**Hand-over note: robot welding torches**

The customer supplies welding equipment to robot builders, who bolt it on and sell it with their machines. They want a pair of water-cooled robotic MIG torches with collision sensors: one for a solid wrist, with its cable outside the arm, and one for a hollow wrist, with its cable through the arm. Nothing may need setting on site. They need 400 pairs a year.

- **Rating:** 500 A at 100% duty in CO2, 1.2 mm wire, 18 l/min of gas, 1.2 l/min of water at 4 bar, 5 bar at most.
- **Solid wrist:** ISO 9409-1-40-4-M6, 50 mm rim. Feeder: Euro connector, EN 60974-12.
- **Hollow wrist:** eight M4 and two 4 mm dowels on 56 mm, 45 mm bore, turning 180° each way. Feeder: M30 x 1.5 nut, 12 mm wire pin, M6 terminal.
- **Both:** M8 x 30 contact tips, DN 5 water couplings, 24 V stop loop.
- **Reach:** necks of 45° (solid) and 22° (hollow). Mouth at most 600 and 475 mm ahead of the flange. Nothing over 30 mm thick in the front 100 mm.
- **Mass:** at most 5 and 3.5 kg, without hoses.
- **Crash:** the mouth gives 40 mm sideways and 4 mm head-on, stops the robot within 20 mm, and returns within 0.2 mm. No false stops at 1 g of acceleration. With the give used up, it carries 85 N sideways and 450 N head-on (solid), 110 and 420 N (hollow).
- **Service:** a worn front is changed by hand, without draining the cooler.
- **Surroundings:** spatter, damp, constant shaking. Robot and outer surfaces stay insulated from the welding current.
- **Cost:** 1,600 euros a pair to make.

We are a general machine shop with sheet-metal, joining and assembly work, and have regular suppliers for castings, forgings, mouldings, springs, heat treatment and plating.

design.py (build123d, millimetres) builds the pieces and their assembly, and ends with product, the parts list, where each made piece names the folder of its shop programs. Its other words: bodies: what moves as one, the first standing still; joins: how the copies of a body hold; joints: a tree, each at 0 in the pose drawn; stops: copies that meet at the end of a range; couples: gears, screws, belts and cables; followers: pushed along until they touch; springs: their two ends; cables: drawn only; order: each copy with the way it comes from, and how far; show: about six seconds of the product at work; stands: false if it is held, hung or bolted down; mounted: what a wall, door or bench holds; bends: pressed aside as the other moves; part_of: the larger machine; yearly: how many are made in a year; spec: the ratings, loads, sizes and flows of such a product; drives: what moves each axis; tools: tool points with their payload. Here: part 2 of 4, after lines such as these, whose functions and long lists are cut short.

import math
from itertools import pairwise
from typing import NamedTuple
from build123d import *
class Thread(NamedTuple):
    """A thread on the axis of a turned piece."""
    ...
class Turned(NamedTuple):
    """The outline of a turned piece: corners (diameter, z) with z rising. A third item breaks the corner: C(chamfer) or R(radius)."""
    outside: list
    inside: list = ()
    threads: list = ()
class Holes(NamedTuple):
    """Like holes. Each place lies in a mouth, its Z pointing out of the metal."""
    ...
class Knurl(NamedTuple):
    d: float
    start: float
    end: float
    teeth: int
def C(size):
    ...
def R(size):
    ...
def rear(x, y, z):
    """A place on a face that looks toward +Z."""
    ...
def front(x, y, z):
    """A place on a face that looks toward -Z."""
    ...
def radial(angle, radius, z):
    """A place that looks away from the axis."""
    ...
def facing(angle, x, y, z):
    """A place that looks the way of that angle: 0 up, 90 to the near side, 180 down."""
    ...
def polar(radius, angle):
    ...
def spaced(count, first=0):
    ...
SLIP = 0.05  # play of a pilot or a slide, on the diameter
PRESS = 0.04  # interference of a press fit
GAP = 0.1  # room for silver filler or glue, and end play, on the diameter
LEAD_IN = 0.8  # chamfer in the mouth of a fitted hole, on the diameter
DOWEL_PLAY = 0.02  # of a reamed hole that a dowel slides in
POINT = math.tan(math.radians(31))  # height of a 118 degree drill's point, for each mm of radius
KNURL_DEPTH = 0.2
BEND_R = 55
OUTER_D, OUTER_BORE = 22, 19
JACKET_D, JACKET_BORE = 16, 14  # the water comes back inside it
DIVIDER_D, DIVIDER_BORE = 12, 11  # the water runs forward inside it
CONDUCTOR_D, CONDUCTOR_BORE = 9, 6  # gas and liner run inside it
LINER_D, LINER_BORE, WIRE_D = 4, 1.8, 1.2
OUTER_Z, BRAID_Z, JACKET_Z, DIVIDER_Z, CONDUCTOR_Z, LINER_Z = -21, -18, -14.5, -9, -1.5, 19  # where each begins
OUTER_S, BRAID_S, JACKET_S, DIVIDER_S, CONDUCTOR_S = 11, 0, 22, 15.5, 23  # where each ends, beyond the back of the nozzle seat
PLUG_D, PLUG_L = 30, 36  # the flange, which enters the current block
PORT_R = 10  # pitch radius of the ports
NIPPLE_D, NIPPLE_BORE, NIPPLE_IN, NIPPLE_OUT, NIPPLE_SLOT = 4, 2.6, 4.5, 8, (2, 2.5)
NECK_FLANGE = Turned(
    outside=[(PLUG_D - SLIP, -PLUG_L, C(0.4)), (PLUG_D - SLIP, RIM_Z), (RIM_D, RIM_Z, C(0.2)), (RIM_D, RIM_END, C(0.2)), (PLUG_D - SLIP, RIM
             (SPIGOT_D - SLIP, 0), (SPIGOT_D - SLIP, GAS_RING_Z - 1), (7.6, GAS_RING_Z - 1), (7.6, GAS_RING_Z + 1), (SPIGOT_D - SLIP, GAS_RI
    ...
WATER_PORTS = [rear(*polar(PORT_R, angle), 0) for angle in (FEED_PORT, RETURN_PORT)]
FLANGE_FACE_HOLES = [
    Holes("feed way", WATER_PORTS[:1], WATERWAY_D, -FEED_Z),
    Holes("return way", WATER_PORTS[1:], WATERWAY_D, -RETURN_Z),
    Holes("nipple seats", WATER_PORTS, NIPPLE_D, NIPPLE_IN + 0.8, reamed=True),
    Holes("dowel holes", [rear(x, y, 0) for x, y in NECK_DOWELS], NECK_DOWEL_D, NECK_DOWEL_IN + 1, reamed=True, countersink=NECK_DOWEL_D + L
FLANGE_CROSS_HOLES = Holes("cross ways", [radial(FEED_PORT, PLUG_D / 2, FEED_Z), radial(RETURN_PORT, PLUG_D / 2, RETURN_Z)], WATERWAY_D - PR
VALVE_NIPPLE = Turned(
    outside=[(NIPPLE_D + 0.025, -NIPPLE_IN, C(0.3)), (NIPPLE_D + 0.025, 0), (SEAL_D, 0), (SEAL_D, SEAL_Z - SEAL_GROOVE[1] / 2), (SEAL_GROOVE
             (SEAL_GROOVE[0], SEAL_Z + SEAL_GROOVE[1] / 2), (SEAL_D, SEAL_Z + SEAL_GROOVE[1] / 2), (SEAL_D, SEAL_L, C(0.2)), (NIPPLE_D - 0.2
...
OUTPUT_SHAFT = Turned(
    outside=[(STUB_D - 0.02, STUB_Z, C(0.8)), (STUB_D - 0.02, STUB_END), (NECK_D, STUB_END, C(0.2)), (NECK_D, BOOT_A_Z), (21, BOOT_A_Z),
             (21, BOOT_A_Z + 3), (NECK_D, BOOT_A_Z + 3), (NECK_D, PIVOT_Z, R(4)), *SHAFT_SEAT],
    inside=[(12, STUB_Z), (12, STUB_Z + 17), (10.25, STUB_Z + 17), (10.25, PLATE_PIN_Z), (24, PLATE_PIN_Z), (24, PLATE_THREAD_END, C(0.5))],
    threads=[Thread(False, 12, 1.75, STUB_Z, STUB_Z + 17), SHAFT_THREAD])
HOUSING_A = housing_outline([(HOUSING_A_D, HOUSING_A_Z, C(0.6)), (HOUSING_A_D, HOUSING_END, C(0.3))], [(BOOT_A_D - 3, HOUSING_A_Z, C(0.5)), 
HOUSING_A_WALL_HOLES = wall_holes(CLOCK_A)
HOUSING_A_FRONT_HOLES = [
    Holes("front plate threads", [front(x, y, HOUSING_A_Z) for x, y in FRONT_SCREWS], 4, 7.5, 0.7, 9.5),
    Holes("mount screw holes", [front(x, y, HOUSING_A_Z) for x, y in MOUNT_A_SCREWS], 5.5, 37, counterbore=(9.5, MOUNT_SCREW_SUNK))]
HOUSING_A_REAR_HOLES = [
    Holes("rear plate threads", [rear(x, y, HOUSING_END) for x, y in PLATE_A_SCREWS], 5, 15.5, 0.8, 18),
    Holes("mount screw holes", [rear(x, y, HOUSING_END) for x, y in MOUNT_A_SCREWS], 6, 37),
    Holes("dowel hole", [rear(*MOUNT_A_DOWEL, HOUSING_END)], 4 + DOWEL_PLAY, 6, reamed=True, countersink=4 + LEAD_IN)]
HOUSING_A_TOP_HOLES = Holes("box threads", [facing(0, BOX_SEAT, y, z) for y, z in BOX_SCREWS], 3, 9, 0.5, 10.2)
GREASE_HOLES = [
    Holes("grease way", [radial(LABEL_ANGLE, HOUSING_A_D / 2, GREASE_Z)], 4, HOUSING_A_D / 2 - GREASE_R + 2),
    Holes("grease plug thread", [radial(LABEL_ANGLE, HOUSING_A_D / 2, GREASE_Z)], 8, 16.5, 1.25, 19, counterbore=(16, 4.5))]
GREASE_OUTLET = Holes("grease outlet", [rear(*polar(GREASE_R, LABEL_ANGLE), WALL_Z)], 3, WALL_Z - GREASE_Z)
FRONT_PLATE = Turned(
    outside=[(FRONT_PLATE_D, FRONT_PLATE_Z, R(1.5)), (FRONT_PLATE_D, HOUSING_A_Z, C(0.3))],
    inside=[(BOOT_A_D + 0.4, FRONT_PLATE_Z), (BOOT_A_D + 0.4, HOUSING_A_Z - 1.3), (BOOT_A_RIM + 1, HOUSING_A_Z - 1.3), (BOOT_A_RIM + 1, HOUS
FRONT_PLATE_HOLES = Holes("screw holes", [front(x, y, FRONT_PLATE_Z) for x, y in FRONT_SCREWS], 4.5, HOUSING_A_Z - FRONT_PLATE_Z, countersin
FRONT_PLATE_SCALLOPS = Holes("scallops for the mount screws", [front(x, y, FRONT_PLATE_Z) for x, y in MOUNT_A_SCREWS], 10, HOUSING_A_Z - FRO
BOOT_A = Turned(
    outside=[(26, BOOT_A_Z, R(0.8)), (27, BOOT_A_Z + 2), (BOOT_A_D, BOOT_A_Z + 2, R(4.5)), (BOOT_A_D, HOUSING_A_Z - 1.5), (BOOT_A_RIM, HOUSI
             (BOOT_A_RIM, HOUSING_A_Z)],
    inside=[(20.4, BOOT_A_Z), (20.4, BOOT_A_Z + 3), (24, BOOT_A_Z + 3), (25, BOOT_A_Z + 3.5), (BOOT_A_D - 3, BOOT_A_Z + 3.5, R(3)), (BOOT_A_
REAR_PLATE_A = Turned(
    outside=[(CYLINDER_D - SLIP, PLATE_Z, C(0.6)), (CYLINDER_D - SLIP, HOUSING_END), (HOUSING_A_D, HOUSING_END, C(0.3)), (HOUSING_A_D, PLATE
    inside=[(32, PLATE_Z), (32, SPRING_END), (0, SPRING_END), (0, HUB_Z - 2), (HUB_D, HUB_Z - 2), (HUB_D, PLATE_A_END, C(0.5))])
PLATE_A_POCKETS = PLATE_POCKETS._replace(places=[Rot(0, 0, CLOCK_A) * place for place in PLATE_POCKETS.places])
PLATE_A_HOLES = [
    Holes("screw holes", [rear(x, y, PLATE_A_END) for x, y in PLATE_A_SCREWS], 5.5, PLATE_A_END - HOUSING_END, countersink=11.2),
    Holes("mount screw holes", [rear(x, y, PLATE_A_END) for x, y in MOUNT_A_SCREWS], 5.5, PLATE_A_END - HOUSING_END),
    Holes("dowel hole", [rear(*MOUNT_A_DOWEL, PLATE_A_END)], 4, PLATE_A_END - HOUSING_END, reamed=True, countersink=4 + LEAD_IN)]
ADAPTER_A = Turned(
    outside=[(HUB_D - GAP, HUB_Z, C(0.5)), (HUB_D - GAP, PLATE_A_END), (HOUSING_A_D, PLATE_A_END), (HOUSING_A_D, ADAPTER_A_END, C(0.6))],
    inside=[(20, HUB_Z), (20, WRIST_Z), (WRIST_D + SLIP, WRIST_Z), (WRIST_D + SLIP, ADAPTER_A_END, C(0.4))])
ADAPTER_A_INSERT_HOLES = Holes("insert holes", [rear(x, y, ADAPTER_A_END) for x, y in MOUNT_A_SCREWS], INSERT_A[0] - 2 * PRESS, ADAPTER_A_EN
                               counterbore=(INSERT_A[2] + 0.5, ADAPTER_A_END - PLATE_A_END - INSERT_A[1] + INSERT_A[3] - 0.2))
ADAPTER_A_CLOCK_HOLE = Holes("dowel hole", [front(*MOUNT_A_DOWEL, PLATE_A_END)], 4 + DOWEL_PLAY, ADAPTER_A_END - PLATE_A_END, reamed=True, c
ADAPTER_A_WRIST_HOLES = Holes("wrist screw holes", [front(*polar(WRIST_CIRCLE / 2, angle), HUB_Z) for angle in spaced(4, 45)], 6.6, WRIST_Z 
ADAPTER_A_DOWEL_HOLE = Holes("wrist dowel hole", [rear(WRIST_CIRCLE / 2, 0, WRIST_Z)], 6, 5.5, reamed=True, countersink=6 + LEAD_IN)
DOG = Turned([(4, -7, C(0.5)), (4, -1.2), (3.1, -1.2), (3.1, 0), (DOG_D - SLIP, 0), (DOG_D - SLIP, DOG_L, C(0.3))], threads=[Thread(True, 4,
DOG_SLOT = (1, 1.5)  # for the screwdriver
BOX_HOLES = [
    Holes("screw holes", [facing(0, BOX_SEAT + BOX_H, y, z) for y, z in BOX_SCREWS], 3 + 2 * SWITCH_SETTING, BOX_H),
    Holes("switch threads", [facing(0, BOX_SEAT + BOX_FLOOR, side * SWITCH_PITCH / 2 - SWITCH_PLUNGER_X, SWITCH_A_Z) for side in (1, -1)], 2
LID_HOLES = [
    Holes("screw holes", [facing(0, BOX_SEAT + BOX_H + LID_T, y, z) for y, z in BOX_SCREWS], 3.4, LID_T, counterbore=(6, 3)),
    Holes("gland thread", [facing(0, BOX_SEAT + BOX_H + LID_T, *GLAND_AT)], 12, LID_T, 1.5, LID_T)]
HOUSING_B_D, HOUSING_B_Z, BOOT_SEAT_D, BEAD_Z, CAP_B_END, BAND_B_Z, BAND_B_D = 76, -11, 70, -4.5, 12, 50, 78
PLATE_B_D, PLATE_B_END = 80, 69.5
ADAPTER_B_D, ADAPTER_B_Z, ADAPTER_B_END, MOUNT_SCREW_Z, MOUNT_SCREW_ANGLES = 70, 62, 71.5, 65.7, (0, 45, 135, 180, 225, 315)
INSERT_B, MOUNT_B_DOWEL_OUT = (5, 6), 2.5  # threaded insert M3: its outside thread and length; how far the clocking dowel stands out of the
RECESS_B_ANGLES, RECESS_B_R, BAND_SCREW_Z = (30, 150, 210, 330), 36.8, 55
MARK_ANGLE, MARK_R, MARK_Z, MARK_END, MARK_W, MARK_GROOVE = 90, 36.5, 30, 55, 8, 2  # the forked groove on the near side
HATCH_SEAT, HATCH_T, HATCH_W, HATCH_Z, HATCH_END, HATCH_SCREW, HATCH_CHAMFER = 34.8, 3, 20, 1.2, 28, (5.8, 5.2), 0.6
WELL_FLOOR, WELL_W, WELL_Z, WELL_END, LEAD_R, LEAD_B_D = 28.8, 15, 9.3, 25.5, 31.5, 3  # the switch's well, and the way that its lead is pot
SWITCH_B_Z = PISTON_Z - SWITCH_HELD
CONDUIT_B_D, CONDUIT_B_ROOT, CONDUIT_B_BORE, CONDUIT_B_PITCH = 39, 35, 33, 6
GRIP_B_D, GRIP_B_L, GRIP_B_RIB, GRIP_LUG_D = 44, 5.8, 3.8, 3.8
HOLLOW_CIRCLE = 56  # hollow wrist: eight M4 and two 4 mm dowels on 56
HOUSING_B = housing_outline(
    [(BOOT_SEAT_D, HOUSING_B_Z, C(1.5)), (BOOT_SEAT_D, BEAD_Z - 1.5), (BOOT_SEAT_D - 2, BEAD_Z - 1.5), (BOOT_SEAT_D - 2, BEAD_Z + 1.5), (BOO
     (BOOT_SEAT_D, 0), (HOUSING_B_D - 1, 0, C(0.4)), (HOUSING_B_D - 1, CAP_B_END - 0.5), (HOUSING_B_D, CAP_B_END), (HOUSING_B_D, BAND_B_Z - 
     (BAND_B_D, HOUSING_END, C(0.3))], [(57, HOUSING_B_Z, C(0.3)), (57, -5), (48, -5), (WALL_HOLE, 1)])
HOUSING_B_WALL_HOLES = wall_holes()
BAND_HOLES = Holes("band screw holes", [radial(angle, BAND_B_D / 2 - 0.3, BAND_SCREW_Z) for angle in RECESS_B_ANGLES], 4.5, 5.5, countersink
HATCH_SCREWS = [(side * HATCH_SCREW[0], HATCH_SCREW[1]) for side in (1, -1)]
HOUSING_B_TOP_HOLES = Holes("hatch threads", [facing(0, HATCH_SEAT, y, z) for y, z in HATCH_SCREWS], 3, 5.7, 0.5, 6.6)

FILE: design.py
LEAD_WAY = Holes("lead way", [front(LEAD_R, 0, HOUSING_B_Z)], LEAD_B_D + 0.4, WELL_Z - HOUSING_B_Z + 1)
HATCH_HOLES = [
    Holes("screw holes", [facing(0, HATCH_SEAT + HATCH_T, y, z) for y, z in HATCH_SCREWS], 3 + 2 * SWITCH_SETTING, HATCH_T, counterbore=(6.5, 1.7)),
    Holes("switch threads", [facing(0, HATCH_SEAT + HATCH_T, side * SWITCH_PITCH / 2, SWITCH_B_Z) for side in (1, -1)], 2, HATCH_T, 0.4, HATCH_T)]
REAR_PLATE_B = Turned(
    outside=[(CYLINDER_D - SLIP, PLATE_Z, C(0.6)), (CYLINDER_D - SLIP, HOUSING_END), (PLATE_B_D, HOUSING_END, C(0.3)), (PLATE_B_D, PLATE_B_END)],
    inside=[(34, PLATE_Z, C(1)), (34, ADAPTER_B_Z, C(0.8)), (ADAPTER_B_D, ADAPTER_B_Z), (ADAPTER_B_D, PLATE_B_END, C(0.4))])
PLATE_B_BAND_HOLES = Holes("band screw threads", [radial(angle, CYLINDER_D / 2, BAND_SCREW_Z) for angle in RECESS_B_ANGLES], 4, 8.5, 0.7, 10.5)
# The adapter is screwed to the wrist first, its heads sunk clear of the rear plate; the sensor goes over it, is clocked by a dowel, and is held by six screws from the side.
PLATE_B_DOWEL_HOLE = Holes("dowel hole", [rear(0, -HOLLOW_CIRCLE / 2, ADAPTER_B_Z)], 4, 6.3, reamed=True, countersink=4 + LEAD_IN)
PLATE_B_MOUNT_HOLES = Holes("mount screw holes", [radial(angle, PLATE_B_D / 2 - 0.2, MOUNT_SCREW_Z) for angle in MOUNT_SCREW_ANGLES], 3.4, 5.5, countersink=6.8)
ADAPTER_B = Turned(
    outside=[(ADAPTER_B_D - SLIP, ADAPTER_B_Z, C(0.5)), (ADAPTER_B_D - SLIP, ADAPTER_B_END, C(0.3))],
    inside=[(GRIP_B_D + 2 * GAP, ADAPTER_B_Z, C(0.3)), (GRIP_B_D + 2 * GAP, ADAPTER_B_Z + GRIP_B_L), (CONDUIT_B_D + 1, ADAPTER_B_Z + GRIP_B_L),
            (CONDUIT_B_D + 1, ADAPTER_B_END, C(0.5))])
ADAPTER_B_NOTCHES = Holes("notches for the grip's lugs", [front(side * GRIP_B_D / 2, 0, ADAPTER_B_Z) for side in (1, -1)], GRIP_LUG_D + 2 * GAP, GRIP_B_L)
ADAPTER_B_HEAD_HOLES = Holes("room for the wrist screws' heads", [front(*polar(HOLLOW_CIRCLE / 2, angle), ADAPTER_B_Z) for angle in spaced(8, 22.5)], 10.2, 2.5)
ADAPTER_B_WRIST_HOLES = Holes("wrist screw holes", [place * Pos(0, 0, -ADAPTER_B_HEAD_HOLES.depth) for place in ADAPTER_B_HEAD_HOLES.places], 4.5,
                              ADAPTER_B_END - ADAPTER_B_Z - ADAPTER_B_HEAD_HOLES.depth, countersink=9.4)
ADAPTER_B_CLOCK_HOLE = Holes("dowel hole", [front(0, -HOLLOW_CIRCLE / 2, ADAPTER_B_Z)], 4 + DOWEL_PLAY, MOUNT_B_DOWEL_OUT + 0.7, reamed=True, countersink=4 + LEAD_IN)
ADAPTER_B_DOWEL_HOLES = Holes("wrist dowel holes", [rear(0, side * HOLLOW_CIRCLE / 2, ADAPTER_B_END) for side in (1, -1)], 4, 4.5, reamed=True, countersink=4 + LEAD_IN)
ADAPTER_B_MOUNT_HOLES = Holes("insert threads", [radial(angle, ADAPTER_B_D / 2, MOUNT_SCREW_Z) for angle in MOUNT_SCREW_ANGLES], INSERT_B[0], 8, 0.5, 9)
GRIP_HALF_B = grip_outline(GRIP_B_D, GRIP_B_L, CONDUIT_B_D, CONDUIT_B_ROOT, GRIP_B_RIB, 2.1)
GRIP_B_Z = DATUM_B + ADAPTER_B_Z

# ---------------------------------------------------------------- Body of torch B: z = 0 is the back of the neck nut
COUPLING_B = 6
COVER_D, COVER_Z, COVER_END, BOOT_CONE_Z, BOOT_B_D = 60, 4, 45, 49, 74
CARRIER_D, CARRIER_Z, CARRIER_FLOOR, CARRIER_BORE = 52, 6, 53, 31  # the hose pack is drawn in and out through its bore, from the front
LOCK_THREAD, LOCK_Z, LOCK_NOTCH = (48, 1), 10, (3, 1.5)  # the lock ring clamps insulator and barb sleeve against the carrier's floor
BARB_SLEEVE_BORE, BARB_SLEEVE_WINDOW = 36, (33.5, 48, 8)  # it lines the carrier round the live barbs
COVER_SPIGOT_Z = -0.5
SOCKET_B_Z, SOCKET_B_R, CARRIER_WINDOW, CARRIER_WINDOW_R, COVER_SCREW_Z, COVER_SCREW_ANGLES = 27, 29, (21, 44, 12), 15, 37, (225, 315)
INSULATOR_B_END = COUPLING_B + BLOCK_L
LIP_COLLAR_D, LIP_COLLAR_Z, LIP_SQUEEZE = 56, 47, 0.4  # the cover squeezes the boot's lip against this collar of the carrier, so a crash can't pull it out
BOOT_MOUTH, BOOT_BORE = CARRIER_D + 0.6, BOOT_SEAT_D - 1.4  # the boot is stretched onto the housing

INSULATOR_B = Turned(
    outside=[(CLAMP_BORE, COUPLING_B + BLOCK_SHOULDER_Z, C(0.4)), (CLAMP_BORE, LOCK_Z), (PILOT_D - SLIP, LOCK_Z), (PILOT_D - SLIP, INSULATOR_B_END, C(0.4))],
    inside=[(BLOCK_D, COUPLING_B + BLOCK_SHOULDER_Z, C(0.3)), (BLOCK_D, INSULATOR_B_END)])
INSULATOR_B_HOLE = Holes("key pin hole", [radial(0, PILOT_D / 2, COUPLING_B + KEY_PIN_Z)], KEY_PIN_D, 6, reamed=True)
BARB_SLEEVE = Turned([(PILOT_D - GAP, INSULATOR_B_END), (PILOT_D - GAP, CARRIER_FLOOR, C(0.4))], [(BARB_SLEEVE_BORE, INSULATOR_B_END), (BARB_SLEEVE_BORE, CARRIER_FLOOR)])
LOCK_RING = Turned([(LOCK_THREAD[0], CARRIER_Z + 0.2, C(0.5)), (LOCK_THREAD[0], LOCK_Z, C(0.5))], [(CLAMP_BORE + 0.3, CARRIER_Z + 0.2), (CLAMP_BORE + 0.3, LOCK_Z)],
                   [Thread(True, *LOCK_THREAD, CARRIER_Z + 0.2, LOCK_Z)])
CARRIER_SEAT, CARRIER_THREAD = plate_seat(DATUM_B)
CARRIER = Turned(
    outside=[(CARRIER_D, CARRIER_Z, C(0.3)), (CARRIER_D, LIP_COLLAR_Z), (LIP_COLLAR_D, LIP_COLLAR_Z, C(0.3)), (LIP_COLLAR_D, LIP_COLLAR_Z + 1.5), (48, 50.5),
             (48, CARRIER_FLOOR + 1), (PLATE_THREAD[0], CARRIER_FLOOR + 7.5), (PLATE_THREAD[0], DATUM_B + PIVOT_Z), *CARRIER_SEAT],
    inside=[(LOCK_THREAD[0], CARRIER_Z), (LOCK_THREAD[0], LOCK_Z + 0.5), (LOCK_THREAD[0] - 1.1, LOCK_Z + 0.5), (LOCK_THREAD[0] - 1.1, LOCK_Z + 2.2),
            (PILOT_D, LOCK_Z + 2.2, C(0.5)), (PILOT_D, CARRIER_FLOOR), (CARRIER_BORE, CARRIER_FLOOR, C(1)), (CARRIER_BORE, DATUM_B + PLATE_THREAD_END, C(0.3))],
    threads=[Thread(False, *LOCK_THREAD, CARRIER_Z, LOCK_Z + 0.5), CARRIER_THREAD])
CARRIER_HOLES = Holes("cover threads", [radial(angle, CARRIER_D / 2, COVER_SCREW_Z) for angle in COVER_SCREW_ANGLES], 3, 5.3, 0.5, 5.3)
COVER = Turned(
    outside=[(PILOT_D, COVER_SPIGOT_Z, C(0.3)), (PILOT_D, COVER_Z), (COVER_D, COVER_Z, R(4)), (COVER_D, COVER_END, C(0.3))],
    inside=[(CLAMP_BORE + 0.4, COVER_SPIGOT_Z), (CLAMP_BORE + 0.4, CARRIER_Z), (CARRIER_D + GAP, CARRIER_Z), (CARRIER_D + GAP, COVER_END, C(0.4))])
COVER_HOLES = Holes("screw holes", [radial(angle, COVER_D / 2 - 0.2, COVER_SCREW_Z) for angle in COVER_SCREW_ANGLES], 3.4, 4.5, countersink=6.8)
COVER_SOCKET_HOLE = socket_hole(SOCKET_B_R, SOCKET_B_Z)
BOOT_B = Turned(
    outside=[(COVER_D, COVER_END - LIP_SQUEEZE), (COVER_D, BOOT_CONE_Z, R(3)), (BOOT_B_D, 56.5, R(4)), (BOOT_B_D, DATUM_B)],
    inside=[(BOOT_MOUTH, COVER_END - LIP_SQUEEZE), (BOOT_MOUTH, LIP_COLLAR_Z), (LIP_COLLAR_D + 0.4, LIP_COLLAR_Z), (LIP_COLLAR_D + 0.4, BOOT_CONE_Z + 0.3), (BOOT_BORE, 55.8),
            (BOOT_BORE, DATUM_B + BEAD_Z - 1.4), (BOOT_BORE - 2, DATUM_B + BEAD_Z - 0.8), (BOOT_BORE - 2, DATUM_B + BEAD_Z + 0.8), (BOOT_BORE, DATUM_B + BEAD_Z + 1.4),
            (BOOT_BORE, DATUM_B)])
BOOT_B_HOLE = Holes("lead hole", [front(LEAD_R, 0, BOOT_CONE_Z)], LEAD_B_D + 0.2, 7.5)

# ---------------------------------------------------------------- Euro plug of torch A, EN 60974-12: z = 0 is the front of its housing
PLUG_A = 698
REAR_COLLAR_Z, PLUG_HOUSING_D, PLUG_WAIST_D, PLUG_HOUSING_END, PLUG_BORE = -44, 50, 43, 91, 36
EURO_NUT_Z, EURO_NUT_END, EURO_NUT_D, EURO_THREAD, EURO_FLUTES, EURO_FLUTE_D = 93, 163, 47, (33, 2), 8, 16
EURO_Z, EURO_SHANK, EURO_NUT_SEAT, EURO_FLANGE_Z, EURO_FACE = 98, 27.5, 114, 140, 147
TIE_SCREWS, STUD_IN = ((2.5, 9.3), (2.5, -9.3)), 8  # two screws draw the cable head onto the body's face, which carries current and bending
WIRE_PIN_X, WIRE_PIN_D, WIRE_PIN_L, WIRE_PIN_THREAD, WIRE_PIN_FLATS, STEM_IN_PIN = -4, 12, 30, (10, 1), (10, 6), 12
GAS_PIN_X, GAS_PIN_D, GAS_PIN_L, GAS_PIN_IN, GAS_PIN_RING_Z = 8.5, 6, 20, 9, 14
HEAD_A_Z, HEAD_A_FLAT, LINER_WAY_D = 72, -13.5, 5
POWER_A_AT, RETURN_A_AT, HEAD_A_WAY_D = (5.5, 10.7), (-5.5, 10), 4
RED_EXIT, BLUE_EXIT, LEAD_EXIT, EXIT_SLOT, HOSE_SLOT_R = (10, 26), (-9.2, 39), (0, 47), (7, 10.7), 8  # y and z where each line leaves the housing
HOSE_R = 3 * HOSE_D  # tightest bend of a hose
RED_A, BLUE_A, LEAD_A = (-97.5, 55, 156), (-84, 50, 180), (-65.5, 35, 195)  # level, bend radius and end of each line outside
GUARD_D, GUARD_ROOT, GUARD_BORE, GUARD_PITCH, GUARD_BARE, GUARD_FROM = 10.6, 9.2, 8.4, 4.4, 9, 0.65
GUARD_CUFF = 2  # pitches
MARKER_LAP = 2  # of the shrunk marker sleeve, over guard and ferrule
REAR_GRIP = REAR_GRIP_Z - PLUG_A

REAR_COLLAR = Turned(
    outside=[(36, REAR_COLLAR_Z, C(0.6)), (46, -24, R(30)), (46, -NUT_DRAW, C(0.3))],
    inside=[(CONDUIT_A_D + 0.6, REAR_COLLAR_Z, C(0.4)), (CONDUIT_A_D + 0.6, REAR_GRIP), (GRIP_A_D + 0.4, REAR_GRIP), (GRIP_A_D + 0.4, -15), (CONDUIT_THREAD[0], -15),
            (CONDUIT_THREAD[0], -NUT_DRAW)],
    threads=[Thread(False, *CONDUIT_THREAD, -15, -NUT_DRAW)])
COLLAR_KNURL = Knurl(46, -20, -1.5, 90)
PLUG_HOUSING = Turned(
    outside=[(CONDUIT_THREAD[0], REAR_GRIP + GRIP_A_L, C(1)), (CONDUIT_THREAD[0], -3), (39.8, -3), (39.8, 0), (PLUG_HOUSING_D, 0, C(0.8)), (PLUG_HOUSING_D, 69, R(25)),
             (PLUG_WAIST_D, 81, R(25)), (PLUG_WAIST_D, PLUG_HOUSING_END, C(1)), (39.5, PLUG_HOUSING_END), (39.5, EURO_Z, C(0.5))],
    inside=[(PLUG_BORE, REAR_GRIP + GRIP_A_L), (PLUG_BORE, EURO_Z, C(0.4))],
    threads=[Thread(True, *CONDUIT_THREAD, REAR_GRIP + GRIP_A_L, -3)])
PLUG_SCREW_ANGLES, PLUG_SCREW_Z, PLUG_SCREW_SUNK = (240, 300), 85, 0.5
PLUG_HOUSING_HOLES = [
    Holes("screw holes", [radial(angle, PLUG_WAIST_D / 2, PLUG_SCREW_Z) for angle in PLUG_SCREW_ANGLES], 4.5, 4.5, countersink=9 + 2 * PLUG_SCREW_SUNK),
    Holes("lead hole", [facing(180, -PLUG_HOUSING_D / 2, *LEAD_EXIT)], 7, 8)]
EURO_NUT = Turned(
    outside=[(43.5, EURO_NUT_Z, C(0.8)), (EURO_NUT_D, 115, R(150)), (EURO_NUT_D, 139, R(15)), (38, 152, R(15)), (38, EURO_NUT_END, C(0.5))],
    inside=[(40, EURO_NUT_Z), (40, EURO_Z + GAP), (PLUG_BORE, EURO_Z + GAP), (PLUG_BORE, EURO_NUT_SEAT - 2), (EURO_SHANK + 0.2, EURO_NUT_SEAT),
            (EURO_SHANK + 0.2, EURO_FLANGE_Z - GAP), (30.8, EURO_FLANGE_Z - GAP), (30.8, EURO_FACE - 1),
            (EURO_THREAD[0], EURO_FACE - 1), (EURO_THREAD[0], EURO_NUT_END)],
    threads=[Thread(False, *EURO_THREAD, EURO_FACE - 1, EURO_NUT_END)])
EURO_BODY = Turned([(EURO_SHANK, EURO_Z, C(0.4)), (EURO_SHANK, EURO_FLANGE_Z), (30.5, EURO_FLANGE_Z), (30.5, EURO_FACE, C(0.5))])
EURO_FRONT_HOLES = [
    Holes("liner way", [front(WIRE_PIN_X, 0, EURO_Z)], LINER_WAY_D, EURO_FACE - STUD_IN - EURO_Z),
    Holes("gas way", [front(GAS_PIN_X, 0, EURO_Z)], 4, EURO_FACE - GAS_PIN_IN - EURO_Z),
    ports("gas port", [front(GAS_PIN_X, 0, EURO_Z)], 10)]
EURO_REAR_HOLES = [
    Holes("gas pin seat", [rear(GAS_PIN_X, 0, EURO_FACE)], GAS_PIN_D, GAS_PIN_IN + 1, reamed=True, countersink=GAS_PIN_D + LEAD_IN),
    Holes("stud socket", [rear(WIRE_PIN_X, 0, EURO_FACE)], WIRE_PIN_THREAD[0] + GAP, STUD_IN, countersink=WIRE_PIN_THREAD[0] + LEAD_IN)]
EURO_TIE_HOLES = Holes("tie screw holes", [rear(x, y, EURO_FACE) for x, y in TIE_SCREWS], 4.5, EURO_FACE - EURO_Z, counterbore=(8, 4.5))
GAS_PIN = Turned(
    outside=[(GAS_PIN_D + 0.03, -GAS_PIN_IN, C(0.4)), (GAS_PIN_D + 0.03, 0), (GAS_PIN_D - SLIP, 0.5), (GAS_PIN_D - SLIP, GAS_PIN_RING_Z - 0.7), (4.4, GAS_PIN_RING_Z - 0.7),
             (4.4, GAS_PIN_RING_Z + 0.7), (GAS_PIN_D - SLIP, GAS_PIN_RING_Z + 0.7), (GAS_PIN_D - SLIP, GAS_PIN_L, C(0.6))],
    inside=[(2.6, -GAS_PIN_IN), (2.6, GAS_PIN_L)])
LINER_STUD = Turned(
    outside=[(WIRE_PIN_THREAD[0], -STUD_IN, C(0.4)), (WIRE_PIN_THREAD[0], STEM_IN_PIN, C(0.7))],
    inside=[(LINER_WAY_D, -STUD_IN), (LINER_WAY_D, STEM_IN_PIN)],
    threads=[Thread(True, *WIRE_PIN_THREAD, -1.5, STEM_IN_PIN)])
WIRE_PIN = Turned(
    outside=[(WIRE_PIN_D, 0, C(0.2)), (WIRE_PIN_D, WIRE_PIN_L, C(1))],
    inside=[(WIRE_PIN_THREAD[0], 0), (WIRE_PIN_THREAD[0], STEM_IN_PIN + 1), (9, STEM_IN_PIN + 1), (9, STEM_IN_PIN + 4), (2.5, STEM_IN_PIN + 4), (2.5, WIRE_PIN_L, C(1.5))],
    threads=[Thread(False, *WIRE_PIN_THREAD, 0, STEM_IN_PIN + 1)])
CABLE_HEAD_A = Turned([(PLUG_BORE - GAP, HEAD_A_Z, C(0.4)), (PLUG_BORE - GAP, EURO_Z, C(0.4))])
HEAD_A_FRONT_HOLES = [
    Holes("liner way", [front(WIRE_PIN_X, 0, HEAD_A_Z)], LINER_WAY_D, EURO_Z - HEAD_A_Z),
    ports("liner port", [front(WIRE_PIN_X, 0, HEAD_A_Z)], 9.6),
    ports("water ports", [front(*POWER_A_AT, HEAD_A_Z), front(*RETURN_A_AT, HEAD_A_Z)], 14),
    Holes("gas hose way", [front(GAS_PIN_X, 0, HEAD_A_Z)], HOSE_D + 2, EURO_Z - HEAD_A_Z, countersink=HOSE_D + 2 + LEAD_IN)]
HEAD_A_SEAL = power_seal(front(*POWER_A_AT, HEAD_A_Z))
HEAD_A_TIE_HOLES = Holes("tie screw threads", [rear(x, y, EURO_Z) for x, y in TIE_SCREWS], 4, 6.7, 0.7, 8.2)
HEAD_A_CROSS_HOLE = Holes("cross way", [facing(180, HEAD_A_FLAT, RETURN_A_AT[1] - 1.5, HEAD_A_Z + 12)], HEAD_A_WAY_D - PRESS, POWER_A_AT[0] - HEAD_A_FLAT, reamed=True)
HEAD_A_SCREW_HOLES = Holes("housing threads", [radial(angle, PLUG_BORE / 2, PLUG_SCREW_Z) for angle in PLUG_SCREW_ANGLES], 4, 6.2, 0.7, 7.7)

# ---------------------------------------------------------------- Feeder end of torch B: z = 0 is the front of its sleeve
FEEDER_B = 591
SLEEVE_BORE, SLEEVE_SPIGOT, SLEEVE_END, TROUGH_Z, TROUGH_X, TROUGH_R = 32.5, -18, 145, 97, -2.5, 6
HEAD_B_Z, HEAD_B_W, CABLE_HEAD_L, STEM_SOCKET_D, STEM_SOCKET_L = 41, 12, 18, 9, 6
FOOT_Z, PIN_NECK_D, TERMINAL_Z, TERMINAL_END, TERMINAL_W, TERMINAL_TOP, TERMINAL_BOLT = 113, 14, 127, 147, 16, 16, (8.5, 137)
PIN_SLIT, PIN_SAW_D, PIN_SAW_AT = 1.5, 40, (22, 133)  # the terminal screw draws this slit shut on the stem, so the pin comes off and the hose pack can be changed
JAW_SAW_D, JAW_SAW_AT, JAW_END = 32, (9.5, -15), 142  # the slit runs out at the front, and this cross cut frees the far cheek as a jaw
TERMINAL_R, PIN_NECK_R = 4.2, 2.4  # left by the end mills
FOOT_SCREWS = (180, 119), (225, 138)  # angle and z of the sleeve's screws
JOURNAL_D, RING_Z, RING_END, RING_THREAD, PIN_B_Z = 16, 154, 165, (14, 1), 169
FEEDER_NUT_D, FEEDER_NUT_Z, FEEDER_NUT_END, FEEDER_THREAD, FEEDER_FLUTES = 38, 148, 182, (30, 1.5), 24
HOSES_B_Z, HOSES_B_X, RED_B, BLUE_B, LEAD_B, GAS_B = 115, 68, (55.5, 260), (81.5, 262), (31.5, 290), (23.5, 290)  # level and end of each line outside

FEEDER_SLEEVE = Turned(
    outside=[(CONDUIT_B_BORE - GAP, SLEEVE_SPIGOT, C(0.6)), (CONDUIT_B_BORE - GAP, 0), (CONDUIT_B_D, 0, C(0.4)), (CONDUIT_B_D, SLEEVE_END, C(0.4))],
    inside=[(29.5, SLEEVE_SPIGOT), (29.5, 3), (SLEEVE_BORE, 3), (SLEEVE_BORE, SLEEVE_END)])
SLEEVE_HOLES = Holes("screw holes", [radial(angle, CONDUIT_B_D / 2, z) for angle, z in FOOT_SCREWS], 4.5, 4, countersink=9)
HEAD_B_END = HEAD_B_Z + CABLE_HEAD_L
HEAD_B_FRONT_HOLES = [
    Holes("liner way", [front(0, 0, HEAD_B_Z)], LINER_WAY_D, CABLE_HEAD_L),
    ports("liner port", [front(0, 0, HEAD_B_Z)], 9.6),
    Holes("water port", [front(0, PORT_R, HEAD_B_Z)], PORT_THREAD[0], CABLE_HEAD_L, PORT_THREAD[1], CABLE_HEAD_L)]
HEAD_B_SEAL = power_seal(front(0, PORT_R, HEAD_B_Z))
HEAD_B_SOCKET = Holes("stem socket", [rear(0, 0, HEAD_B_END)], STEM_SOCKET_D + GAP, STEM_SOCKET_L, countersink=STEM_SOCKET_D + LEAD_IN)
STEM_B_Z, STEM_B_END = HEAD_B_END - STEM_SOCKET_L, TERMINAL_END - 6
POWER_PIN = Turned(
    outside=[(SLEEVE_BORE - GAP, FOOT_Z), (SLEEVE_BORE - GAP, TERMINAL_END), (JOURNAL_D, TERMINAL_END), (JOURNAL_D, RING_Z), (12.7, RING_Z), (12.7, RING_Z + 2),
             (RING_THREAD[0], RING_Z + 2), (RING_THREAD[0], RING_END, C(0.7)), (WIRE_PIN_D, RING_END), (WIRE_PIN_D, PIN_B_Z), (8.7, PIN_B_Z), (8.7, PIN_B_Z + 2),
             (WIRE_PIN_THREAD[0], PIN_B_Z + 2), (WIRE_PIN_THREAD[0], PIN_B_Z + STEM_IN_PIN, C(0.7))],
    inside=[(LINER_WAY_D, FOOT_Z), (LINER_WAY_D, PIN_B_Z + STEM_IN_PIN)],
    threads=[Thread(True, *RING_THREAD, RING_Z + 2, RING_END), Thread(True, *WIRE_PIN_THREAD, PIN_B_Z + 2, PIN_B_Z + STEM_IN_PIN)])
PIN_SOCKET = Holes("stem socket", [front(0, 0, FOOT_Z)], STEM_SOCKET_D + SLIP, JAW_END - FOOT_Z + 0.5, reamed=True, countersink=STEM_SOCKET_D + LEAD_IN)
POWER_PIN_HOLES = [
    Holes("terminal screw hole", [facing(90, TERMINAL_BOLT[0], TERMINAL_W / 2, TERMINAL_BOLT[1])], 6.6, TERMINAL_W / 2 - 0.3),
    Holes("terminal thread", [facing(270, TERMINAL_BOLT[0], -TERMINAL_W / 2, TERMINAL_BOLT[1])], 6, TERMINAL_W / 2, 1, TERMINAL_W / 2),
    Holes("sleeve threads", [radial(angle, SLEEVE_BORE / 2, z) for angle, z in FOOT_SCREWS], 4, 7.9, 0.7, 9.3)]
CONTACT_RING = Turned([(26, RING_Z, C(0.3)), (26, RING_END, C(0.5))], [(RING_THREAD[0], RING_Z), (RING_THREAD[0], RING_END)], [Thread(False, *RING_THREAD, RING_Z, RING_END)])
CONTACT_RING_HOLES = Holes("spanner holes", [rear(*polar(10, angle), RING_END) for angle in spaced(2)], 3, 4)
FEEDER_NUT = Turned(
    outside=[(FEEDER_NUT_D, FEEDER_NUT_Z, C(0.8)), (FEEDER_NUT_D, FEEDER_NUT_END, C(0.8))],
    inside=[(JOURNAL_D + 0.2, FEEDER_NUT_Z), (JOURNAL_D + 0.2, RING_Z - GAP), (28.4, RING_Z - GAP), (28.4, RING_END - 1), (FEEDER_THREAD[0], RING_END - 1),
            (FEEDER_THREAD[0], FEEDER_NUT_END)],
    threads=[Thread(False, *FEEDER_THREAD, RING_END - 1, FEEDER_NUT_END)])
CAP_STRAP = (15, 5)  # rise and thickness of a dust cap's strap

# ---------------------------------------------------------------- Where each line lies in the conduits
LAY_A = {"guide": (-2, -1), "power": (0, 8.2), "feed": (-1.5, BLUE_EXIT[0]), "gas": (7, -3), "control": (-10, LEAD_EXIT[0])}
LAY_B = {"guide": (0, 0), "power": (0, 9.3), "feed": (0, -9.3), "gas": (9.3, 0), "control": (8.5, 8.5)}
LEAD_A_D, CORE_D, PLUG_BODY_END, TERMINAL_PITCH = 6, 1, 27, 5.08
STICK_OUT, NUT_TURN, SWIVEL = 20, 6 * 360, 200  # how far the wire is fed, the neck nut turns until it is free, and B's cable may twist
WASHER = (12, 6.4, 1.6)


# ================================================================ Sketches and features that many pieces share
def section(outline):
    """Half of a turned piece's section, to be revolved about Z."""
    bore = outline.inside or [(0, outline.outside[0][1])]
    if bore[-1][0] == 0:
        bore = [*bore, (0, outline.outside[-1][1])]
    corners = [*outline.outside, *reversed(bore)]
    with BuildSketch(Plane.XZ) as half:
        with BuildLine():
            Polyline([(corner[0] / 2, corner[1]) for corner in corners], close=True)
        make_face()
        for d, z, (kind, size) in (corner for corner in corners if len(corner) == 3):
            vertex = half.vertices().sort_by_distance((d / 2, z))[0]
            chamfer(vertex, size) if kind == "chamfer" else fillet(vertex, size)
    return half.sketch


def drill(*groups):
    """Cuts holes into the piece that is being built."""
    for holes in groups:
        steps = [(holes.d, holes.depth), *([(holes.d - holes.pitch, holes.core)] if holes.core > holes.depth else []), *([holes.counterbore] if holes.counterbore else [])]
        for d, depth in steps:
            with Locations(*[place * Pos(0, 0, (1 - depth) / 2) for place in holes.places]):
                Cylinder(d / 2, depth + 1, mode=Mode.SUBTRACT)
        if holes.cone:
            with Locations(*[place * Pos(0, 0, -holes.depth) for place in holes.places]):
                Cone(0, holes.d / 2, POINT * holes.d / 2, align=(Align.CENTER, Align.CENTER, Align.MAX), mode=Mode.SUBTRACT)
        if holes.countersink:
            with Locations(*holes.places):
                Cone(holes.d / 4, holes.countersink / 2, holes.countersink / 2 - holes.d / 4, align=(Align.CENTER, Align.CENTER, Align.MAX), mode=Mode.SUBTRACT)
                Cylinder(holes.countersink / 2, 2, align=(Align.CENTER, Align.CENTER, Align.MIN), mode=Mode.SUBTRACT)


def ring_lead_in(piece, seat):
    """Opens the mouth of an O-ring's seat to a cone with rounded edges."""
    with Locations(*seat.places):
        Cone(seat.d / 2, LEAD_IN_D / 2, LEAD_IN_L, align=(Align.CENTER, Align.CENTER, Align.MAX), mode=Mode.SUBTRACT)
    fillet(piece.faces(Select.LAST).filter_by(GeomType.CONE).edges().filter_by(GeomType.CIRCLE), LEAD_IN_R)


def flats(across, start, end):
    """Cuts two spanner flats."""
    with Locations(*[(side * (across / 2 + 5), 0, (start + end) / 2) for side in (1, -1)]):
        Box(10, 40, abs(end - start), mode=Mode.SUBTRACT)


def flutes(count, outside, cutter, start, end):
    """Cuts shallow grip flutes along a nut."""
    with Locations((0, 0, (start + end) / 2)), PolarLocations((outside + cutter) / 2 - FLUTE_DEPTH, count):
        Cylinder(cutter / 2, abs(end - start), mode=Mode.SUBTRACT)


def knurl(band):
    """Cuts the grooves of a straight knurl."""
    with Locations((0, 0, (band.start + band.end) / 2)), PolarLocations(band.d / 2 - KNURL_DEPTH + math.sqrt(0.5), band.teeth):
        Box(1, 1, band.end - band.start, rotation=(0, 0, 45), mode=Mode.SUBTRACT)


def notches(across, z, notch):
    """Cuts one slot across the end face z of a ring."""
    width, depth = notch
    with Locations((0, 0, z)):
        Box(across + 2, width, 2 * depth, mode=Mode.SUBTRACT)


def side_plane(angle, radius):
    """A plane that looks away from the axis; its x runs along the axis."""
    return Plane((*polar(radius, angle), 0), x_dir=(0, 0, 1), z_dir=(*polar(1, angle), 0))

def plain(outline, *holes):
    """A turned piece with its drilled holes."""
    with BuildPart() as piece:
        revolve(section(outline), Axis.Z)
        drill(*holes)
    return piece.part


def knurled(outline, band):
    with BuildPart() as piece:
        revolve(section(outline), Axis.Z)
        knurl(band)
    return piece.part


def half_ring(outline):
    """One of the two halves that a turned ring is sawn into."""
    with BuildPart() as half:
        revolve(section(outline), Axis.Z)
        split(bisect_by=Plane.YZ.offset(SPLIT / 2))
    return half.part


def tube(d, bore, length):
    with BuildPart() as piece:
        with BuildSketch():
            Circle(d / 2)
            Circle(bore / 2, mode=Mode.SUBTRACT)
        extrude(amount=length)
    return piece.part


# ================================================================ Neck
def front_end(neck):
    """The frame of a neck's front end, seen from its coupling face."""
    return Pos(0, 0, -neck.reach) * Rot(0, 180 + neck.angle, 0) * Pos(0, 0, neck.seat)


def neck_tube(neck, d, bore, start, end):
    with BuildPart() as piece:
        with BuildLine():
            FilletPolyline((0, 0, start), (0, 0, -neck.reach), (front_end(neck) * Pos(0, 0, end)).position, radius=BEND_R)
        with BuildSketch(Plane.XY.offset(start)):
            Circle(d / 2)
            Circle(bore / 2, mode=Mode.SUBTRACT)
        sweep()
    return piece.part


def make_conductor(neck):
    return neck_tube(neck, CONDUCTOR_D, CONDUCTOR_BORE, CONDUCTOR_Z, CONDUCTOR_S)


def make_divider(neck):
    return neck_tube(neck, DIVIDER_D, DIVIDER_BORE, DIVIDER_Z, DIVIDER_S)


def make_jacket(neck):
    return neck_tube(neck, JACKET_D, JACKET_BORE, JACKET_Z, JACKET_S)


def make_outer_tube(neck):
    return neck_tube(neck, OUTER_D, OUTER_BORE, OUTER_Z, OUTER_S)


def make_neck_sleeve(neck):
    return neck_tube(neck, OUTER_BORE - 0.2, JACKET_D + 0.2, BRAID_Z, BRAID_S)


def make_neck_liner(neck, tip):
    with BuildPart() as liner:
        add(neck_tube(neck, LINER_D, LINER_BORE, LINER_Z - 4, tip - TIP_THREAD_L + LINER_IN_TIP))
        revolve(section(Turned([(PORT_CORE - 0.2, LINER_Z - 4), (PORT_CORE - 0.2, LINER_Z - 2), (4.7, LINER_Z)],  # its brass nipple, tapered outside and funnelled inside
                               [(LINER_BORE, LINER_Z - 4), (LINER_BORE, LINER_Z - 2.5), (4.3, LINER_Z)])), Axis.Z)
    return liner.part


def make_neck_flange():
    return plain(NECK_FLANGE, *FLANGE_FACE_HOLES, FLANGE_CROSS_HOLES)


def make_valve_nipple():
    with BuildPart() as nipple:
        revolve(section(VALVE_NIPPLE), Axis.Z)
        notches(NIPPLE_D, NIPPLE_OUT, NIPPLE_SLOT)  # lets the water past the ball
    return nipple.part


def make_neck_bush():
    return plain(NECK_BUSH)


def nut_hexagon(play=0):
    """The insert's nose; with play a side, its pocket in the nut."""
    with BuildSketch() as shape:
        RegularPolygon(NUT_HEX / 2 + play, 6, major_radius=False)
        fillet(shape.vertices(), NUT_HEX_R + play)
    return shape.sketch


def make_nut_insert():
    with BuildPart() as insert:
        revolve(section(NUT_INSERT), Axis.Z)
        knurl(INSERT_KNURL)
        with BuildSketch(Plane.XY.offset(-PLUG_L)):
            Circle(INSERT_D)
            add(nut_hexagon(), mode=Mode.SUBTRACT)
        extrude(amount=NUT_HEX_END + PLUG_L, mode=Mode.SUBTRACT)
    return insert.part


def make_neck_nut(outline):
    d, end = outline.outside[-1][:2]
    with BuildPart() as nut:
        revolve(section(outline), Axis.Z)
        with BuildSketch(Plane.XY.offset(-PLUG_L)):
            add(nut_hexagon(GAP))
        extrude(amount=NUT_HEX_END + PLUG_L, mode=Mode.SUBTRACT)
        flutes(NUT_FLUTES, d - 0.5, FLUTE_D, NUT_Z, end - NUT_RIM)
        with Locations(*[(*polar(WINDOW_R, angle), end - WINDOW_BACK) for angle in WINDOWS]):
            Cylinder(WINDOW_D / 2, WINDOW_W, mode=Mode.SUBTRACT)
    return nut.part


def make_neck_head():
    with BuildPart() as head:
        revolve(section(NECK_HEAD), Axis.Z)
        notches(DIVIDER_BORE, HEAD_NOSE_Z, (HEAD_SLOT, HEAD_Z - HEAD_NOSE_Z))
    return head.part


def make_nozzle_seat():
    return plain(NOZZLE_SEAT)


def make_seat_collar():
    return plain(SEAT_COLLAR)


def make_seat_insulator():
    return plain(SEAT_INSULATOR)


def make_gas_diffuser():
    return plain(DIFFUSER, DIFFUSER_HOLES)


def make_tip_holder(outline):
    across, length = HOLDER_FLATS
    end = outline.outside[-1][1]
    with BuildPart() as holder:
        revolve(section(outline), Axis.Z)
        flats(across, end - length, end)
        drill(HOLDER_HOLES)
    return holder.part


def make_contact_tip():
    across, start = TIP_FLATS
    with BuildPart() as tip:
        revolve(section(CONTACT_TIP), Axis.Z)
        flats(across, start, TIP_L)
    return tip.part


def make_nozzle_a():
    return knurled(NOZZLE_A, NOZZLE_KNURL)


def make_nozzle_b():
    return plain(NOZZLE_B)


# ================================================================ Current block and hose ends
def make_current_block():
    with BuildPart() as block:
        revolve(section(CURRENT_BLOCK), Axis.Z)
        drill(*BLOCK_REAR_HOLES, BLOCK_SEAL, *BLOCK_FRONT_HOLES, *BLOCK_CROSS_HOLES)
        ring_lead_in(block, BLOCK_SEAL)
        with Locations(*[place * Pos(0, 0, VALVE_SEAT_Z) for place in WATER_PORTS]):
            Cone(VALVE_SEAT_D / 2, PORT_CORE / 2, 0.85, align=(Align.CENTER, Align.CENTER, Align.MIN), mode=Mode.SUBTRACT)  # the balls close on these
    return block.part


def make_key_pin():
    return plain(KEY_PIN)


def hexagon(across, z):
    with BuildSketch(Plane.XY.offset(z)) as shape:
        RegularPolygon(across / 2, 6, major_radius=False)
    return shape.sketch


def make_barb(outline, drive, *holes):
    across, start, end = drive
    with BuildPart() as barb:
        revolve(section(outline), Axis.Z)
        with BuildSketch(Plane.XY.offset(start)):
            Circle(BARB_COLLAR_D)
            add(hexagon(across, 0), mode=Mode.SUBTRACT)
        extrude(amount=end - start, mode=Mode.SUBTRACT)
        drill(*holes)
    return barb.part


def make_power_barb():
    return make_barb(POWER_BARB, POWER_HEX, POWER_BARB_HOLES)


def make_valve_spring():
    """The room that the coil fills as fitted"""
    return tube(VALVE_SPRING_D, VALVE_SPRING_D - 2 * VALVE_WIRE, VALVE_FITTED)


# ================================================================ Body and bracket of torch A
def make_insulator_a():
    return plain(INSULATOR_A, INSULATOR_A_HOLE)


def make_body_sleeve():
    with BuildPart() as sleeve:
        revolve(section(BODY_SLEEVE), Axis.Z)
        notches(CONDUIT_THREAD[0], GRIP_A_Z, GRIP_NOTCH)
        drill(BODY_SET_HOLES, BODY_SOCKET_HOLE)
    return sleeve.part


def make_conduit_nut():
    return plain(CONDUIT_NUT)


def make_grip_half_a():
    with BuildPart() as half:
        add(half_ring(GRIP_HALF_A))
        with BuildSketch(Plane.XY.offset(GRIP_A_L)), Locations((GRIP_PEG_R, 0)):
            Circle(GRIP_PEG_D / 2)  # keeps it from turning with the nut
        extrude(amount=GRIP_PEG_H, taper=2)
    return half.part


def clamp_profile(side, height, flat):
    """Half of the octagon round the body: side 1 is the cap, -1 the saddle."""
    shoulder = height - (CLAMP_HALF - flat)
    half = [(side * SPLIT / 2, CLAMP_HALF), (side * shoulder, CLAMP_HALF), (side * height, flat)]
    with BuildSketch() as profile:
        with BuildLine():
            Polyline(*half, *[(x, -y) for x, y in reversed(half)], close=True)
        make_face()
        Circle(CLAMP_BORE / 2, mode=Mode.SUBTRACT)
    return profile.sketch


def cap_profile():
    return clamp_profile(1, CAP_TOP, CAP_FLAT)


def saddle_profile():
    return clamp_profile(-1, SADDLE_DEPTH, BRACKET_T / 2)


def make_clamp_cap():
    with BuildPart() as cap:
        extrude(cap_profile(), CLAMP_L, dir=(0, 0, 1))
        drill(CAP_HOLES, CAP_KEY_HOLE)
    return cap.part


def make_clamp_saddle():
    with BuildPart() as saddle:
        extrude(saddle_profile(), CLAMP_L, dir=(0, 0, 1))
        drill(*SADDLE_TOP_HOLES, SADDLE_DOWEL_HOLES)
    return saddle.part


def bracket_profile():
    slope = math.tan(math.radians(CRANK))
    heel, throat, elbow = (CLAMP_L - SADDLE_DEPTH - ARM_TOP, ARM_TOP), (KNUCKLE_Z, ARM_BOTTOM - slope * (KNUCKLE_Z - CRANK_BOTTOM_Z)), (CRANK_BOTTOM_Z, ARM_BOTTOM)
    crown, shoulder = (CRANK_TOP_Z, ARM_TOP), (KNUCKLE_END, ARM_TOP - slope * (KNUCKLE_END - CRANK_TOP_Z))
    with BuildSketch(Plane.ZX) as profile:
        with BuildLine():
            Polyline((0, -SADDLE_DEPTH), (0, ARM_BOTTOM), elbow, throat, (KNUCKLE_Z, KNUCKLE_BOTTOM), (KNUCKLE_END, KNUCKLE_BOTTOM), shoulder, crown, heel,
                     (CLAMP_L, -SADDLE_DEPTH), close=True)
        make_face()
        for corner, radius in ((heel, 9), (elbow, 7), (throat, 7), (crown, 3), (shoulder, 3)):
            fillet(profile.vertices().sort_by_distance(corner)[0], radius)
    return profile.sketch


def bracket_recess(side):
    with BuildSketch(Plane.ZX.offset(side * BRACKET_T / 2)) as recess:
        with Locations(RECESS_AT[::-1]):
            RectangleRounded(*RECESS_SIZE, RECESS_R, rotation=-CRANK)
    return recess.sketch


def make_bracket():
    with BuildPart() as bracket:
        extrude(bracket_profile(), BRACKET_T / 2, both=True)
        for side in (1, -1):
            extrude(bracket_recess(side), RECESS_DEPTH, both=True, mode=Mode.SUBTRACT)
        drill(*BRACKET_TOP_HOLES, *BRACKET_PINCH_HOLES, BRACKET_STUB_HOLE, BRACKET_END_HOLE)
        with Locations((SLIT_END, 0, (KNUCKLE_Z + KNUCKLE_END) / 2)):
            Box(60, SLIT_W, 40, align=(Align.MAX, Align.CENTER, Align.CENTER), mode=Mode.SUBTRACT)  # the pinch screw draws this shut on the stub
    return bracket.part


# ================================================================ Sensors
def make_tilt_plate():
    depth, out = VEE_Z - TILT_PLATE_Z, TILT_PLATE_D / 2
    with BuildPart() as plate:
        revolve(section(TILT_PLATE), Axis.Z)
        with Locations((0, 0, VEE_Z)), PolarLocations(VEE_R, len(BALL_ANGLES), BALL_ANGLES[0]):
            Cone(depth + 1, 0, depth + 1, align=(Align.CENTER, Align.CENTER, Align.MAX), mode=Mode.SUBTRACT)
        with Locations((0, 0, VEE_Z - BALL_D / math.sqrt(2))), PolarLocations(VEE_R + 5, len(BALL_ANGLES), BALL_ANGLES[0]):
            Box(10, BALL_D, BALL_D, rotation=(45, 0, 0), mode=Mode.SUBTRACT)  # vee grooves
        with Locations((0, 0, ROOT_Z)), PolarLocations(VEE_R, len(BALL_ANGLES), BALL_ANGLES[0]):
            Sphere(ROOT_D / 2, rotation=(0, 90, 0), mode=Mode.SUBTRACT)
            Cylinder(ROOT_D / 2, 10, rotation=(0, 90, 0), align=(Align.CENTER, Align.CENTER, Align.MIN), mode=Mode.SUBTRACT)
        with Locations(*[Rot(0, 0, angle) * Pos(RELIEF_R, 0, TILT_PLATE_Z) for angle in STOP_ANGLES]):
            Box(out, 2 * out, 2 * RELIEF_DEPTH, align=(Align.MIN, Align.CENTER, Align.CENTER), mode=Mode.SUBTRACT)
        for angle in STOP_ANGLES:
            extrude(stop_notch(angle), TILT_PLATE_END - TILT_PLATE_Z, mode=Mode.SUBTRACT)
        split(bisect_by=Plane.YZ.offset(TILT_PLATE_FLAT), keep=Keep.BOTTOM)  # clears B's switch
        drill(TILT_PLATE_HOLE)
    return plate.part


def stop_notch(angle):
    with BuildSketch(Plane.XY.offset(TILT_PLATE_Z)) as notch:
        with Locations(polar(STOP_R + 2, angle)):
            SlotCenterToCenter(4, STOP_NOTCH, rotation=angle)
    return notch.sketch


def make_dome_nut():
    with BuildPart() as nut:
        revolve(section(DOME_NUT), Axis.Z)
        notches(DOME_RIM, DOME_END, DOME_NOTCH)  # for a face spanner
    return nut.part


def make_piston():
    return plain(PISTON, PISTON_POCKETS, PISTON_DOG_HOLE)


def make_sensor_spring():
    """The room that the coil fills as fitted"""
    return tube(SPRING_D, SPRING_D - 2 * SPRING_WIRE, SPRING_END - SPRING_Z)


def slot(angle, radius, start, end, width, y=0):
    """A round-ended slot along the axis, from start to end over all."""
    with BuildSketch(Plane((*polar(radius, angle), 0) + Vector(0, y, 0), x_dir=(0, 0, 1), z_dir=(*polar(1, angle), 0))) as shape:
        with Locations(((start + end) / 2, 0)):
            SlotOverall(end - start, width)
    return shape.sketch


def pad(angle, radius, start, end, width, corner):
    """A rectangle along the axis, with round corners."""
    with BuildSketch(side_plane(angle, radius)) as shape:
        with Locations(((start + end) / 2, 0)):
            RectangleRounded(end - start, width, corner)
    return shape.sketch


def stub_keyway():
    length, width = STUB_KEY
    return slot(180 - CLOCK_A, STUB_D / 2 - STUB_KEY_DEPTH, STUB_KEY_Z - length / 2, STUB_KEY_Z + length / 2, width)


def plate_pin_slot(datum=0):
    """For the tilt plate's pin; it is long, so that the dome nut can draw the plate home."""
    z = datum + PLATE_PIN_Z
    return slot(0, PLATE_PIN_R - 1, z - PLATE_PIN_D / 2 - 0.5, z + PLATE_PIN_D / 2 + 0.5, PLATE_PIN_D)


def dog_way(radius, width):
    return slot(0, radius, DOG_Z - width / 2 - 0.5, DOG_Z + PUSH + width / 2 + 0.5, width)


def make_output_shaft():
    with BuildPart() as shaft:
        revolve(section(OUTPUT_SHAFT), Axis.Z)
        extrude(stub_keyway(), 5, mode=Mode.SUBTRACT)
        extrude(plate_pin_slot(), 5, mode=Mode.SUBTRACT)
    return shaft.part


def label_recess():
    """For the type plate; it is open toward the rear."""
    return pad(LABEL_ANGLE, LABEL_R, LABEL_Z, HOUSING_END + 4, LABEL_W, 2.1)


def make_housing_a():
    with BuildPart() as housing:
        revolve(section(HOUSING_A), Axis.Z)
        extrude(pad(0, BOX_SEAT, BOX_Z, HOUSING_END + 10, 80, 1), 15, mode=Mode.SUBTRACT)  # seat of the switch box
        extrude(label_recess(), 5, mode=Mode.SUBTRACT)
        extrude(dog_way(CYLINDER_D / 2 - 1, DOG_D + 1), 10, mode=Mode.SUBTRACT)
        drill(*HOUSING_A_WALL_HOLES, *HOUSING_A_FRONT_HOLES, *HOUSING_A_REAR_HOLES, HOUSING_A_TOP_HOLES, *GREASE_HOLES, GREASE_OUTLET)
    return housing.part


def make_front_plate():
    return plain(FRONT_PLATE, FRONT_PLATE_HOLES, FRONT_PLATE_SCALLOPS)


def make_boot_a():
    return plain(BOOT_A)

def make_rear_plate_a():
    return plain(REAR_PLATE_A, PLATE_A_POCKETS, *PLATE_A_HOLES)


def make_adapter_a():
    return plain(ADAPTER_A, ADAPTER_A_INSERT_HOLES, ADAPTER_A_CLOCK_HOLE, ADAPTER_A_WRIST_HOLES, ADAPTER_A_DOWEL_HOLE)


def make_dog():
    with BuildPart() as dog:
        revolve(section(DOG), Axis.Z)
        notches(DOG_D, DOG_L, DOG_SLOT)
    return dog.part


def box_outline(height):
    return pad(0, BOX_SEAT + height, BOX_START, BOX_END, BOX_W, 2)


def box_room():
    """A cross-shaped room that leaves a post for each screw."""
    length = BOX_END - BOX_START
    with BuildSketch(side_plane(0, BOX_SEAT + BOX_FLOOR)) as room:
        with Locations((BOX_START + length / 2, 0)):
            Rectangle(length - 2 * BOX_WALL, BOX_W - 2 * BOX_POST)
            Rectangle(length - 2 * BOX_POST - 8, BOX_W - 2 * BOX_WALL)
        fillet(room.vertices(), 2.9)
    return room.sketch


def make_switch_box():
    with BuildPart() as box:
        extrude(box_outline(0), BOX_H)
        extrude(box_room(), BOX_H, mode=Mode.SUBTRACT)
        extrude(dog_way(BOX_SEAT, DOG_D + 2), BOX_FLOOR, mode=Mode.SUBTRACT)
        drill(*BOX_HOLES)
    return box.part


def make_box_lid():
    with BuildPart() as lid:
        extrude(box_outline(BOX_H), LID_T)
        chamfer(lid.faces().sort_by(Axis.X)[-1].edges(), LID_CHAMFER)
        drill(*LID_HOLES)
    return lid.part


def hatch_outline(play=0):
    return pad(0, HATCH_SEAT, HATCH_Z - play, HATCH_END + play, HATCH_W + 2 * play, 3 + play)


def switch_well():
    return pad(0, WELL_FLOOR, WELL_Z, WELL_END, WELL_W, 2.5)


def mark_groove():
    """Two grooves with a rib between them, joined at the rear."""
    tine = (MARK_W - MARK_GROOVE) / 2
    with BuildSketch(side_plane(MARK_ANGLE, MARK_R)) as groove:
        with Locations(*[((MARK_Z + MARK_END) / 2, side * tine) for side in (1, -1)]):
            SlotOverall(MARK_END - MARK_Z, MARK_GROOVE)
        with Locations((MARK_END - MARK_GROOVE / 2, 0)):
            Rectangle(MARK_GROOVE, 2 * tine)
    return groove.sketch


def make_housing_b():
    with BuildPart() as housing:
        revolve(section(HOUSING_B), Axis.Z)
        for angle in RECESS_B_ANGLES:
            extrude(pad(angle, RECESS_B_R, CAP_B_END, BAND_B_Z - 1, 30, 1), 5, mode=Mode.SUBTRACT)
        extrude(mark_groove(), 5, mode=Mode.SUBTRACT)
        extrude(hatch_outline(SWITCH_SETTING), 10, mode=Mode.SUBTRACT)
        extrude(switch_well(), 10, mode=Mode.SUBTRACT)
        drill(*HOUSING_B_WALL_HOLES, BAND_HOLES, HOUSING_B_TOP_HOLES, LEAD_WAY)
    return housing.part


def make_switch_hatch():
    with BuildPart() as hatch:
        extrude(hatch_outline(), HATCH_T)
        chamfer(hatch.faces().sort_by(Axis.X)[-1].edges(), HATCH_CHAMFER)
        drill(*HATCH_HOLES)
    return hatch.part


def make_rear_plate_b():
    return plain(REAR_PLATE_B, PLATE_POCKETS, PLATE_B_DOWEL_HOLE, PLATE_B_BAND_HOLES, PLATE_B_MOUNT_HOLES)
